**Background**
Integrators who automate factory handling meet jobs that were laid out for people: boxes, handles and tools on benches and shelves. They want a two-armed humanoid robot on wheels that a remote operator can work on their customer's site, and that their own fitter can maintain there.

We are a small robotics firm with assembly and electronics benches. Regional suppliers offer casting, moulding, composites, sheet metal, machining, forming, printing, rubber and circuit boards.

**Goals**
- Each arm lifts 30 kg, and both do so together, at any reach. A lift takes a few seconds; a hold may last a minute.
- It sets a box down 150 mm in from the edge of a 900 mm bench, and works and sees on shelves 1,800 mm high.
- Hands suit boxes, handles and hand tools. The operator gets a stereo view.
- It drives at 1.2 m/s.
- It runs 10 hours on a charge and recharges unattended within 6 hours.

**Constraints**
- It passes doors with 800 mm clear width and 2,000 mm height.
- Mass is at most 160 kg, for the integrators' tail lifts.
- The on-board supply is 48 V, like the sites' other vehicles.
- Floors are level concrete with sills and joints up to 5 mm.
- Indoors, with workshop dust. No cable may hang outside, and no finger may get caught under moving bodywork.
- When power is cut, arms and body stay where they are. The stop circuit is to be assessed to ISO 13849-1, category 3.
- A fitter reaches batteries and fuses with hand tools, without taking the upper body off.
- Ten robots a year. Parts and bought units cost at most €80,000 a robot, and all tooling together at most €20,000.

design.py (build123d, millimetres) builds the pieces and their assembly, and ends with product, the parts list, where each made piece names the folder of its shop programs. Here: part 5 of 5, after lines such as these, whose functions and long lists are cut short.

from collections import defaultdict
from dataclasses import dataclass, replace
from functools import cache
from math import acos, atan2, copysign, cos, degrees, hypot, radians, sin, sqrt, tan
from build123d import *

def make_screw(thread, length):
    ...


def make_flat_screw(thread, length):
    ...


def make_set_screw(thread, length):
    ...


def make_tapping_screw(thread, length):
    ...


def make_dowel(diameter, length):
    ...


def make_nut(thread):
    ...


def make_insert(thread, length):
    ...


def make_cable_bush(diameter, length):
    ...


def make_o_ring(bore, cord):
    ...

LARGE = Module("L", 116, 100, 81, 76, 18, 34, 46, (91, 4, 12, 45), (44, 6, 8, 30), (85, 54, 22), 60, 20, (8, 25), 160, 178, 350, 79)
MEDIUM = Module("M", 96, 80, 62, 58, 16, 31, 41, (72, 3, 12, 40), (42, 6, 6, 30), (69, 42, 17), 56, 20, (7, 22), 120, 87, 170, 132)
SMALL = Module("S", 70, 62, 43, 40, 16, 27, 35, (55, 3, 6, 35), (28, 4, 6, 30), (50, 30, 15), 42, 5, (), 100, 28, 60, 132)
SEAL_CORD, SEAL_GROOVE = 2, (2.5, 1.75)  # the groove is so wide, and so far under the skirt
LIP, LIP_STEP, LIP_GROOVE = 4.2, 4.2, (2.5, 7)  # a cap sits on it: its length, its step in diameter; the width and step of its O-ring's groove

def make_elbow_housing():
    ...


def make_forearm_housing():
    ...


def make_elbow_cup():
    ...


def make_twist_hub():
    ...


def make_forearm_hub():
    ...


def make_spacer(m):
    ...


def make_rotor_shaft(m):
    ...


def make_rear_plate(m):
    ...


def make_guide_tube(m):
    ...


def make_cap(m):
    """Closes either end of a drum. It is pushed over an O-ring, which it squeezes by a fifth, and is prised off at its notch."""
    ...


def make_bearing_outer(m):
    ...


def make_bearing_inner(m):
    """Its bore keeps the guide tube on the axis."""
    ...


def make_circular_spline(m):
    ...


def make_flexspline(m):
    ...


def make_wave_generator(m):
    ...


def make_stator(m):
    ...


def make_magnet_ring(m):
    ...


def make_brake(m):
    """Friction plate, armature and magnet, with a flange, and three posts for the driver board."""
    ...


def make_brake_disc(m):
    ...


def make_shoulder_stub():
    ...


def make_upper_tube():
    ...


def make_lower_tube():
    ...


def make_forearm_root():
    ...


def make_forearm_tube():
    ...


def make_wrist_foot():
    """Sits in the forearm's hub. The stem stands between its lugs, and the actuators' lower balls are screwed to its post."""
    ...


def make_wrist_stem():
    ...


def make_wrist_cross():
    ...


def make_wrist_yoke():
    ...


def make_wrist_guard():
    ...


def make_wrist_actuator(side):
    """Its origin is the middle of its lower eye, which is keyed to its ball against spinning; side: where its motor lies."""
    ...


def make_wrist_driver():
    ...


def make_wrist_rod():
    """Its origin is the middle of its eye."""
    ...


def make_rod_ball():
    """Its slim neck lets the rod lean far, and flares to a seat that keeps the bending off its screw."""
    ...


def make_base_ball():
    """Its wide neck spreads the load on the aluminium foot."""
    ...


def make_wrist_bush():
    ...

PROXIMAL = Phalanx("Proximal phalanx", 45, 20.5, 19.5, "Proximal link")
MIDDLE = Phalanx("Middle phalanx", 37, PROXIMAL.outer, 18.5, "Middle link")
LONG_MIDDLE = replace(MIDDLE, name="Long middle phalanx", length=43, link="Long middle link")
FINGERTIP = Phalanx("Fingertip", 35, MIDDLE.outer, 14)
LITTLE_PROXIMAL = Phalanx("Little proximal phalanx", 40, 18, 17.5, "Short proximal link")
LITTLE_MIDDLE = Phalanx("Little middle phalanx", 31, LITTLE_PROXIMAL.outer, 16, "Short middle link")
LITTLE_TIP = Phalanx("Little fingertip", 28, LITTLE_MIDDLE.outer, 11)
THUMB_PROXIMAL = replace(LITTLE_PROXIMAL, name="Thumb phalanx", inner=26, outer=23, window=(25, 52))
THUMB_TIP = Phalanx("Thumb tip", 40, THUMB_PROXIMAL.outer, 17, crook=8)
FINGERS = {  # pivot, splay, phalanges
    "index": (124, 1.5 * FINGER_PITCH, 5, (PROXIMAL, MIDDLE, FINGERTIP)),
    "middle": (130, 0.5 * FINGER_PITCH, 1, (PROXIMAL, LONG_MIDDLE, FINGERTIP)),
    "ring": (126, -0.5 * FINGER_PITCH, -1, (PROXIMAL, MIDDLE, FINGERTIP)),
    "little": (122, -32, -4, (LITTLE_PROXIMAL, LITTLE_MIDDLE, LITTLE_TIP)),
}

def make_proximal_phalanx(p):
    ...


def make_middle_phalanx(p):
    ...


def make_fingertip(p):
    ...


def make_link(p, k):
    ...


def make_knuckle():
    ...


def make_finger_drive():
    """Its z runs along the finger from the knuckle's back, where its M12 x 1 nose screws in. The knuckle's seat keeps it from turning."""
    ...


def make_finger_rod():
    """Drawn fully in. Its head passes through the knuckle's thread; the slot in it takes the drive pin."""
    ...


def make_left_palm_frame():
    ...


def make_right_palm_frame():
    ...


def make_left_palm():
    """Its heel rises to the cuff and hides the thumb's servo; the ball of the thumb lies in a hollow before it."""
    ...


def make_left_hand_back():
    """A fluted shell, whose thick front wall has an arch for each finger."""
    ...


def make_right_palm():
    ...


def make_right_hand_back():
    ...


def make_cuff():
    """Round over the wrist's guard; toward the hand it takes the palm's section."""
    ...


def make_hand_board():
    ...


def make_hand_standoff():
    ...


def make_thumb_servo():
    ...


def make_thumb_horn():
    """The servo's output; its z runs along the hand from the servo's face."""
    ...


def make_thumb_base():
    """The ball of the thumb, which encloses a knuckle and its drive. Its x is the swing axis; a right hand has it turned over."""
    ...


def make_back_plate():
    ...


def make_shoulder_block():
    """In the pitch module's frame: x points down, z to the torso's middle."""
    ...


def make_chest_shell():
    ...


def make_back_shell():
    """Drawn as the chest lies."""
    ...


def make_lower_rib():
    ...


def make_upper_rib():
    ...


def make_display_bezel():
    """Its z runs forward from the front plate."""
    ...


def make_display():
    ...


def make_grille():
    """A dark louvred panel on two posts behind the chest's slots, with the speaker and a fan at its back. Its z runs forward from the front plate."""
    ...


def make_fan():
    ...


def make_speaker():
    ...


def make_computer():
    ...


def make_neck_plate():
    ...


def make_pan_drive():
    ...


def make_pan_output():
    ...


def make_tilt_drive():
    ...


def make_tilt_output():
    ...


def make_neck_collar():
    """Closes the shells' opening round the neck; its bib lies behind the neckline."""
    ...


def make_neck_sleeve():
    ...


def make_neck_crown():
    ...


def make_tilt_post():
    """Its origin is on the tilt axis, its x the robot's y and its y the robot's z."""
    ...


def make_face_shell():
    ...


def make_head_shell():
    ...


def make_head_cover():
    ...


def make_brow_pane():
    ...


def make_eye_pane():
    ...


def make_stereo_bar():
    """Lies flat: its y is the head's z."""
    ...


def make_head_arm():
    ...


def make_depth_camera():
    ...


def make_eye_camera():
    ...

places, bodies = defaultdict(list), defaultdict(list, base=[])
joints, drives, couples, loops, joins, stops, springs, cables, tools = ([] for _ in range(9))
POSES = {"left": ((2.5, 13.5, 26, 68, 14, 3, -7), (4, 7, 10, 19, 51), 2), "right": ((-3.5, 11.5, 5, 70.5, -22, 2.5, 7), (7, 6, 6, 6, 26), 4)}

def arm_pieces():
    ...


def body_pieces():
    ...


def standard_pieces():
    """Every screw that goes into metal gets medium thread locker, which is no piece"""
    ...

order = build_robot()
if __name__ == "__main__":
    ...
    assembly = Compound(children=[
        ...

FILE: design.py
        *[at * make_stator(MEDIUM) for at in places["Stator M"]],  # Stator M
        *[at * make_rotor_shaft(MEDIUM) for at in places["Rotor shaft M"]],  # Rotor shaft M
        *[at * make_magnet_ring(MEDIUM) for at in places["Magnet ring M"]],  # Magnet ring M
        *[at * make_rear_plate(MEDIUM) for at in places["Rear plate M"]],  # Rear plate M
        *[at * make_brake_disc(MEDIUM) for at in places["Brake disc M"]],  # Brake disc M
        *[at * make_brake(MEDIUM) for at in places["Brake M"]],  # Brake M
        *[at * make_wave_generator(MEDIUM) for at in places["Wave generator M"]],  # Wave generator M
        *[at * make_flexspline(MEDIUM) for at in places["Flexspline M"]],  # Flexspline M
        *[at * make_circular_spline(MEDIUM) for at in places["Circular spline M"]],  # Circular spline M
        *[at * make_spacer(MEDIUM) for at in places["Spacer M"]],  # Spacer M
        *[at * make_o_ring(MEDIUM.gear - 2.5, SEAL_CORD) for at in places["Seal M"]],  # Seal M
        *[at * make_bearing_outer(MEDIUM) for at in places["Output bearing outer M"]],  # Output bearing outer M
        *[at * make_bearing_inner(MEDIUM) for at in places["Output bearing inner M"]],  # Output bearing inner M
        *[at * make_twist_hub() for at in places["Twist hub"]],  # Twist hub
        *[at * make_guide_tube(MEDIUM) for at in places["Guide tube M"]],  # Guide tube M
        *[at * make_elbow_housing() for at in places["Elbow housing"]],  # Elbow housing
        *[at * make_elbow_cup() for at in places["Elbow cup"]],  # Elbow cup
        *[at * make_forearm_housing() for at in places["Forearm housing"]],  # Forearm housing
        *[at * make_stator(SMALL) for at in places["Stator S"]],  # Stator S
        *[at * make_rotor_shaft(SMALL) for at in places["Rotor shaft S"]],  # Rotor shaft S
        *[at * make_magnet_ring(SMALL) for at in places["Magnet ring S"]],  # Magnet ring S
        *[at * make_rear_plate(SMALL) for at in places["Rear plate S"]],  # Rear plate S
        *[at * make_brake_disc(SMALL) for at in places["Brake disc S"]],  # Brake disc S
        *[at * make_brake(SMALL) for at in places["Brake S"]],  # Brake S
        *[at * make_wave_generator(SMALL) for at in places["Wave generator S"]],  # Wave generator S
        *[at * make_flexspline(SMALL) for at in places["Flexspline S"]],  # Flexspline S
        *[at * make_circular_spline(SMALL) for at in places["Circular spline S"]],  # Circular spline S
        *[at * make_spacer(SMALL) for at in places["Spacer S"]],  # Spacer S
        *[at * make_o_ring(SMALL.gear - 2.5, SEAL_CORD) for at in places["Seal S"]],  # Seal S
        *[at * make_bearing_outer(SMALL) for at in places["Output bearing outer S"]],  # Output bearing outer S
        *[at * make_bearing_inner(SMALL) for at in places["Output bearing inner S"]],  # Output bearing inner S
        *[at * make_forearm_hub() for at in places["Forearm hub"]],  # Forearm hub
        *[at * make_guide_tube(SMALL) for at in places["Guide tube S"]],  # Guide tube S
        *[at * make_lower_tube() for at in places["Lower tube"]],  # Lower tube
        *[at * make_forearm_root() for at in places["Forearm root"]],  # Forearm root
        *[at * make_o_ring(MEDIUM.drum - LIP_GROOVE[1], SEAL_CORD) for at in places["Cap ring M"]],  # Cap ring M
        *[at * make_cap(MEDIUM) for at in places["Cap M"]],  # Cap M
        *[at * make_wrist_foot() for at in places["Wrist foot"]],  # Wrist foot
        *[at * make_cable_bush(7, 18) for at in places["Cable bush 7x18"]],  # Cable bush 7x18
        *[at * make_wrist_stem() for at in places["Wrist stem"]],  # Wrist stem

        *[at * make_wrist_bush() for at in places["Wrist bush"]],  # Wrist bush
        *[at * make_wrist_cross() for at in places["Wrist cross"]],  # Wrist cross
        *[at * make_wrist_yoke() for at in places["Wrist yoke"]],  # Wrist yoke
        *[at * make_cable_bush(6.5, 22) for at in places["Cable bush 6.5x22"]],  # Cable bush 6.5x22
        *[at * make_wrist_driver() for at in places["Wrist driver"]],  # Wrist driver
        *[at * make_wrist_actuator(1) for at in places["First wrist actuator"]],  # First wrist actuator
        *[at * make_wrist_actuator(-1) for at in places["Second wrist actuator"]],  # Second wrist actuator
        *[at * make_wrist_rod() for at in places["Wrist rod"]],  # Wrist rod
        *[at * make_base_ball() for at in places["Base ball"]],  # Base ball
        *[at * make_rod_ball() for at in places["Rod ball"]],  # Rod ball
        *[at * make_forearm_tube() for at in places["Forearm tube"]],  # Forearm tube
        *[at * make_wrist_guard() for at in places["Wrist guard"]],  # Wrist guard
        *[at * make_left_palm_frame() for at in places["Left palm frame"]],  # Left palm frame
        *[at * make_cable_bush(6.5, 5) for at in places["Cable bush 6.5x5"]],  # Cable bush 6.5x5
        *[at * make_thumb_servo() for at in places["Thumb servo"]],  # Thumb servo
        *[at * make_thumb_horn() for at in places["Thumb horn"]],  # Thumb horn
        *[at * make_cuff() for at in places["Cuff"]],  # Cuff
        *[at * make_hand_board() for at in places["Hand board"]],  # Hand board
        *[at * make_hand_standoff() for at in places["Hand standoff"]],  # Hand standoff
        *[at * make_fingertip(FINGERTIP) for at in places["Fingertip"]],  # Fingertip
        *[at * make_fingertip(LITTLE_TIP) for at in places["Little fingertip"]],  # Little fingertip
        *[at * make_link(MIDDLE, 1) for at in places["Middle link"]],  # Middle link
        *[at * make_link(LONG_MIDDLE, 1) for at in places["Long middle link"]],  # Long middle link
        *[at * make_link(LITTLE_MIDDLE, 1) for at in places["Short middle link"]],  # Short middle link
        *[at * make_middle_phalanx(MIDDLE) for at in places["Middle phalanx"]],  # Middle phalanx
        *[at * make_middle_phalanx(LONG_MIDDLE) for at in places["Long middle phalanx"]],  # Long middle phalanx
        *[at * make_middle_phalanx(LITTLE_MIDDLE) for at in places["Little middle phalanx"]],  # Little middle phalanx
        *[at * make_link(PROXIMAL, 0) for at in places["Proximal link"]],  # Proximal link
        *[at * make_link(LITTLE_PROXIMAL, 0) for at in places["Short proximal link"]],  # Short proximal link
        *[at * make_proximal_phalanx(PROXIMAL) for at in places["Proximal phalanx"]],  # Proximal phalanx
        *[at * make_proximal_phalanx(LITTLE_PROXIMAL) for at in places["Little proximal phalanx"]],  # Little proximal phalanx
        *[at * make_knuckle() for at in places["Knuckle"]],  # Knuckle
        *[at * make_finger_drive() for at in places["Finger drive"]],  # Finger drive
        *[at * make_finger_rod() for at in places["Finger rod"]],  # Finger rod
        *[at * make_left_palm() for at in places["Left palm"]],  # Left palm
        *[at * make_left_hand_back() for at in places["Left hand back"]],  # Left hand back
        *[at * make_thumb_base() for at in places["Thumb base"]],  # Thumb base
        *[at * make_proximal_phalanx(THUMB_PROXIMAL) for at in places["Thumb phalanx"]],  # Thumb phalanx
        *[at * make_fingertip(THUMB_TIP) for at in places["Thumb tip"]],  # Thumb tip
        *[at * make_shoulder_stub() for at in places["Shoulder stub"]],  # Shoulder stub
        *[at * make_upper_tube() for at in places["Upper tube"]],  # Upper tube
        *[at * make_o_ring(LARGE.drum - LIP_GROOVE[1], SEAL_CORD) for at in places["Cap ring L"]],  # Cap ring L
        *[at * make_cap(LARGE) for at in places["Cap L"]],  # Cap L
        *[at * make_right_palm_frame() for at in places["Right palm frame"]],  # Right palm frame
        *[at * make_right_palm() for at in places["Right palm"]],  # Right palm
        *[at * make_right_hand_back() for at in places["Right hand back"]],  # Right hand back
        *[at * make_shoulder_block() for at in places["Shoulder block"]],  # Shoulder block
        *[at * make_neck_plate() for at in places["Neck plate"]],  # Neck plate
        *[at * make_pan_drive() for at in places["Pan drive"]],  # Pan drive
        *[at * make_pan_output() for at in places["Pan output"]],  # Pan output
        *[at * make_neck_collar() for at in places["Neck collar"]],  # Neck collar
        *[at * make_neck_sleeve() for at in places["Neck sleeve"]],  # Neck sleeve
        *[at * make_neck_crown() for at in places["Neck crown"]],  # Neck crown
        *[at * make_tilt_post() for at in places["Tilt post"]],  # Tilt post
        *[at * make_tilt_drive() for at in places["Tilt drive"]],  # Tilt drive
        *[at * make_tilt_output() for at in places["Tilt output"]],  # Tilt output
        *[at * make_display_bezel() for at in places["Display bezel"]],  # Display bezel
        *[at * make_display() for at in places["Display"]],  # Display
        *[at * make_grille() for at in places["Grille"]],  # Grille
        *[at * make_fan() for at in places["Fan"]],  # Fan
        *[at * make_speaker() for at in places["Speaker"]],  # Speaker
        *[at * make_chest_shell() for at in places["Chest shell"]],  # Chest shell
        *[at * make_lower_rib() for at in places["Lower rib"]],  # Lower rib
        *[at * make_upper_rib() for at in places["Upper rib"]],  # Upper rib
        *[at * make_back_plate() for at in places["Back plate"]],  # Back plate
        *[at * make_computer() for at in places["Computer"]],  # Computer
        *[at * make_back_shell() for at in places["Back shell"]],  # Back shell
        *[at * make_stereo_bar() for at in places["Stereo bar"]],  # Stereo bar
        *[at * make_depth_camera() for at in places["Depth camera"]],  # Depth camera
        *[at * make_eye_camera() for at in places["Eye camera"]],  # Eye camera
        *[at * make_head_arm() for at in places["Head arm"]],  # Head arm
        *[at * make_face_shell() for at in places["Face shell"]],  # Face shell
        *[at * make_brow_pane() for at in places["Brow pane"]],  # Brow pane
        *[at * make_eye_pane() for at in places["Eye pane"]],  # Eye pane
        *[at * make_head_shell() for at in places["Head shell"]],  # Head shell
        *[at * make_head_cover() for at in places["Head cover"]],  # Head cover
        *[at * make_flat_screw(2.5, 10) for at in places["Flat screw M2.5x10"]],  # Flat screw M2.5x10
        *[at * make_flat_screw(3, 6) for at in places["Flat screw M3x6"]],  # Flat screw M3x6
        *[at * make_flat_screw(3, 8) for at in places["Flat screw M3x8"]],  # Flat screw M3x8
        *[at * make_flat_screw(3, 10) for at in places["Flat screw M3x10"]],  # Flat screw M3x10
        *[at * make_flat_screw(4, 10) for at in places["Flat screw M4x10"]],  # Flat screw M4x10
        *[at * make_flat_screw(4, 12) for at in places["Flat screw M4x12"]],  # Flat screw M4x12
        *[at * make_flat_screw(4, 16) for at in places["Flat screw M4x16"]],  # Flat screw M4x16
        *[at * make_flat_screw(5, 10) for at in places["Flat screw M5x10"]],  # Flat screw M5x10
        *[at * make_flat_screw(5, 12) for at in places["Flat screw M5x12"]],  # Flat screw M5x12
        *[at * make_flat_screw(5, 16) for at in places["Flat screw M5x16"]],  # Flat screw M5x16
        *[at * make_flat_screw(6, 12) for at in places["Flat screw M6x12"]],  # Flat screw M6x12
        *[at * make_insert(3, 6) for at in places["Insert M3x6"]],  # Insert M3x6
        *[at * make_insert(4, 8) for at in places["Insert M4x8"]],  # Insert M4x8
        *[at * make_insert(5, 8) for at in places["Insert M5x8"]],  # Insert M5x8
        *[at * make_nut(12) for at in places["Nut M12"]],  # Nut M12
        *[at * make_dowel(3, 10) for at in places["Pin 3x10"]],  # Pin 3x10
        *[at * make_dowel(3, 14) for at in places["Pin 3x14"]],  # Pin 3x14
        *[at * make_dowel(3, 16) for at in places["Pin 3x16"]],  # Pin 3x16
        *[at * make_dowel(3, 18) for at in places["Pin 3x18"]],  # Pin 3x18
        *[at * make_dowel(3, 22) for at in places["Pin 3x22"]],  # Pin 3x22
        *[at * make_dowel(5, 12) for at in places["Pin 5x12"]],  # Pin 5x12
        *[at * make_dowel(5, 14) for at in places["Pin 5x14"]],  # Pin 5x14
        *[at * make_dowel(5, 20) for at in places["Pin 5x20"]],  # Pin 5x20
        *[at * make_dowel(12, 55) for at in places["Pin 12x55"]],  # Pin 12x55
        *[at * make_screw(2.5, 6) for at in places["Screw M2.5x6"]],  # Screw M2.5x6
        *[at * make_screw(2.5, 12) for at in places["Screw M2.5x12"]],  # Screw M2.5x12
        *[at * make_screw(3, 6) for at in places["Screw M3x6"]],  # Screw M3x6
        *[at * make_screw(3, 12) for at in places["Screw M3x12"]],  # Screw M3x12
        *[at * make_screw(3, 35) for at in places["Screw M3x35"]],  # Screw M3x35
        *[at * make_screw(3, 40) for at in places["Screw M3x40"]],  # Screw M3x40
        *[at * make_screw(4, 8) for at in places["Screw M4x8"]],  # Screw M4x8
        *[at * make_screw(4, 10) for at in places["Screw M4x10"]],  # Screw M4x10
        *[at * make_screw(4, 12) for at in places["Screw M4x12"]],  # Screw M4x12
        *[at * make_screw(4, 16) for at in places["Screw M4x16"]],  # Screw M4x16
        *[at * make_screw(4, 20) for at in places["Screw M4x20"]],  # Screw M4x20
        *[at * make_screw(4, 30) for at in places["Screw M4x30"]],  # Screw M4x30
        *[at * make_screw(4, 45) for at in places["Screw M4x45"]],  # Screw M4x45
        *[at * make_screw(5, 16) for at in places["Screw M5x16"]],  # Screw M5x16
        *[at * make_screw(5, 20) for at in places["Screw M5x20"]],  # Screw M5x20
        *[at * make_screw(5, 40) for at in places["Screw M5x40"]],  # Screw M5x40
        *[at * make_screw(6, 8) for at in places["Screw M6x8"]],  # Screw M6x8
        *[at * make_screw(6, 16) for at in places["Screw M6x16"]],  # Screw M6x16
        *[at * make_screw(6, 20) for at in places["Screw M6x20"]],  # Screw M6x20
        *[at * make_screw(6, 30) for at in places["Screw M6x30"]],  # Screw M6x30
        *[at * make_screw(6, 35) for at in places["Screw M6x35"]],  # Screw M6x35
        *[at * make_screw(6, 50) for at in places["Screw M6x50"]],  # Screw M6x50
        *[at * make_screw(8, 20) for at in places["Screw M8x20"]],  # Screw M8x20
        *[at * make_screw(8, 25) for at in places["Screw M8x25"]],  # Screw M8x25
        *[at * make_set_screw(4, 8) for at in places["Set screw M4x8"]],  # Set screw M4x8
        *[at * make_set_screw(4, 10) for at in places["Set screw M4x10"]],  # Set screw M4x10
        *[at * make_tapping_screw(2.2, 13) for at in places["Tapping screw 2.2x13"]],  # Tapping screw 2.2x13
    ])
    product = {
        "name": "Mirsee MH3 wheeled humanoid",
        "yearly": 10,
        "pieces": {**body_pieces(), **arm_pieces(), **standard_pieces()},
        "bodies": bodies,
        "joins": joins,
        "joints": joints,
        # 30 kg at full reach asks 260, 118 and 30 N m of shoulder, elbow and wrist: the motors lift it for seconds, and the brakes hold it.
        # The reducers of shoulder and elbow bear 281 and 140 N m as a mean load, and 484 and 217 as a repeated peak.
        # The controller keeps two loads, or one to the side, within 450 of the shoulders.
        "drives": drives,
        "couples": couples,
        "loops": loops,
        "stops": stops,
        "springs": springs,
        "tools": tools,
        "rolls": {"along": [0, -1, 0], "wheels": [["left wheel", "Wheel tyre-1"], ["right wheel", "Wheel tyre-2"], ["caster 3 wheel", "Caster tyre-3"], ["caster 4 wheel", "Caster tyre-4"]]},
        # 48 V drive rail, 40 A (50 A peak): both packs, fuse, two contactors in series, the base's power board, whose branches have 15 A fuses, the fourth 4 A.
        #   The precharge unit lies across the second contactor, and closes it once the rail has risen.
        #   The charge receiver (12.5 A) feeds the packs through a 20 A fuse, ahead of the contactors; only its minus goes to the board.
        #   Each driven unit's CAN pair goes to a signal port of the nearer power board.
        #   Wheels (10 A each, drivers and brakes in the units): a 6 mm and a 2 mm cable each from the base's power board.
        #   Torso (30 A peak): the coiled 9 mm cable in the mast, with 24 V, CAN and USB, to the torso's power board.
        #   Lift motor and brake (10 A, driver in the unit): a 6 mm and a 2 mm cable from the torso's board. Pan and tilt (1 A each): 3 and 2 mm, from its fourth branch.
        #   Each arm (12 A peak): one 4.5 mm cable, 48 V and CAN, from driver board to driver board. Each of these works its module's motor,
        #   brake, two encoders and torque gauges. In the forearm a 3 mm branch feeds the wrist driver, and a 2.5 mm lead from it each actuator (3 A), with brake and encoder.
        # 12 V hand rail, 3 A: the hand board's converter; 1.5 mm leads to five finger drives and the thumb servo, each with its own driver.
        # 24 V logic rail, 6 A: 5 A fuse, key switch and logic converter, ahead of the contactors; safety relay, scanners, status lamp and computer.
        # 5 V and 12 V from the computer: display, speaker, fan and the four cameras.
        # Stop button, safety edges and radio stop open the safety relay, which drops both contactors; all brakes then close.
        "cables": cables,
        "order": order,
        "show": [
            {"move": {"caster 1 swivel": 90, "caster 2 swivel": -90}, "seconds": 0.3},
            {"move": {"roll": 400, "caster 1 wheel": 573, "caster 2 wheel": 573, "neck pan": 40, "neck tilt": 15}, "seconds": 1.5},
            {"move": {"lift": 290, "neck pan": -30, "left elbow": 40, "right elbow": 40, "left shoulder roll": 25, "right shoulder roll": 25, "left arm twist": -25, "right arm twist": -15, "left forearm twist": 40, "right forearm twist": -40}, "seconds": 2},
            {"move": {"left shoulder pitch": 55, "right shoulder pitch": 55, "left elbow": -20, "right elbow": -20, "left shoulder roll": 0, "right shoulder roll": 2, "right arm twist": 5, "left forearm twist": -7, "right forearm twist": 20, "neck pan": 0, "neck tilt": -15}, "seconds": 1.7},
            {"move": {**{f"right {finger}": 30 for finger in FINGERS}, **{f"{side} wrist {axis}": 15 for side in POSES for axis in ("pitch", "yaw")}}, "seconds": 0.8},
        ],
        "spec": {"grams": 140000, "volts": 48, "run_hours": 10},
    }
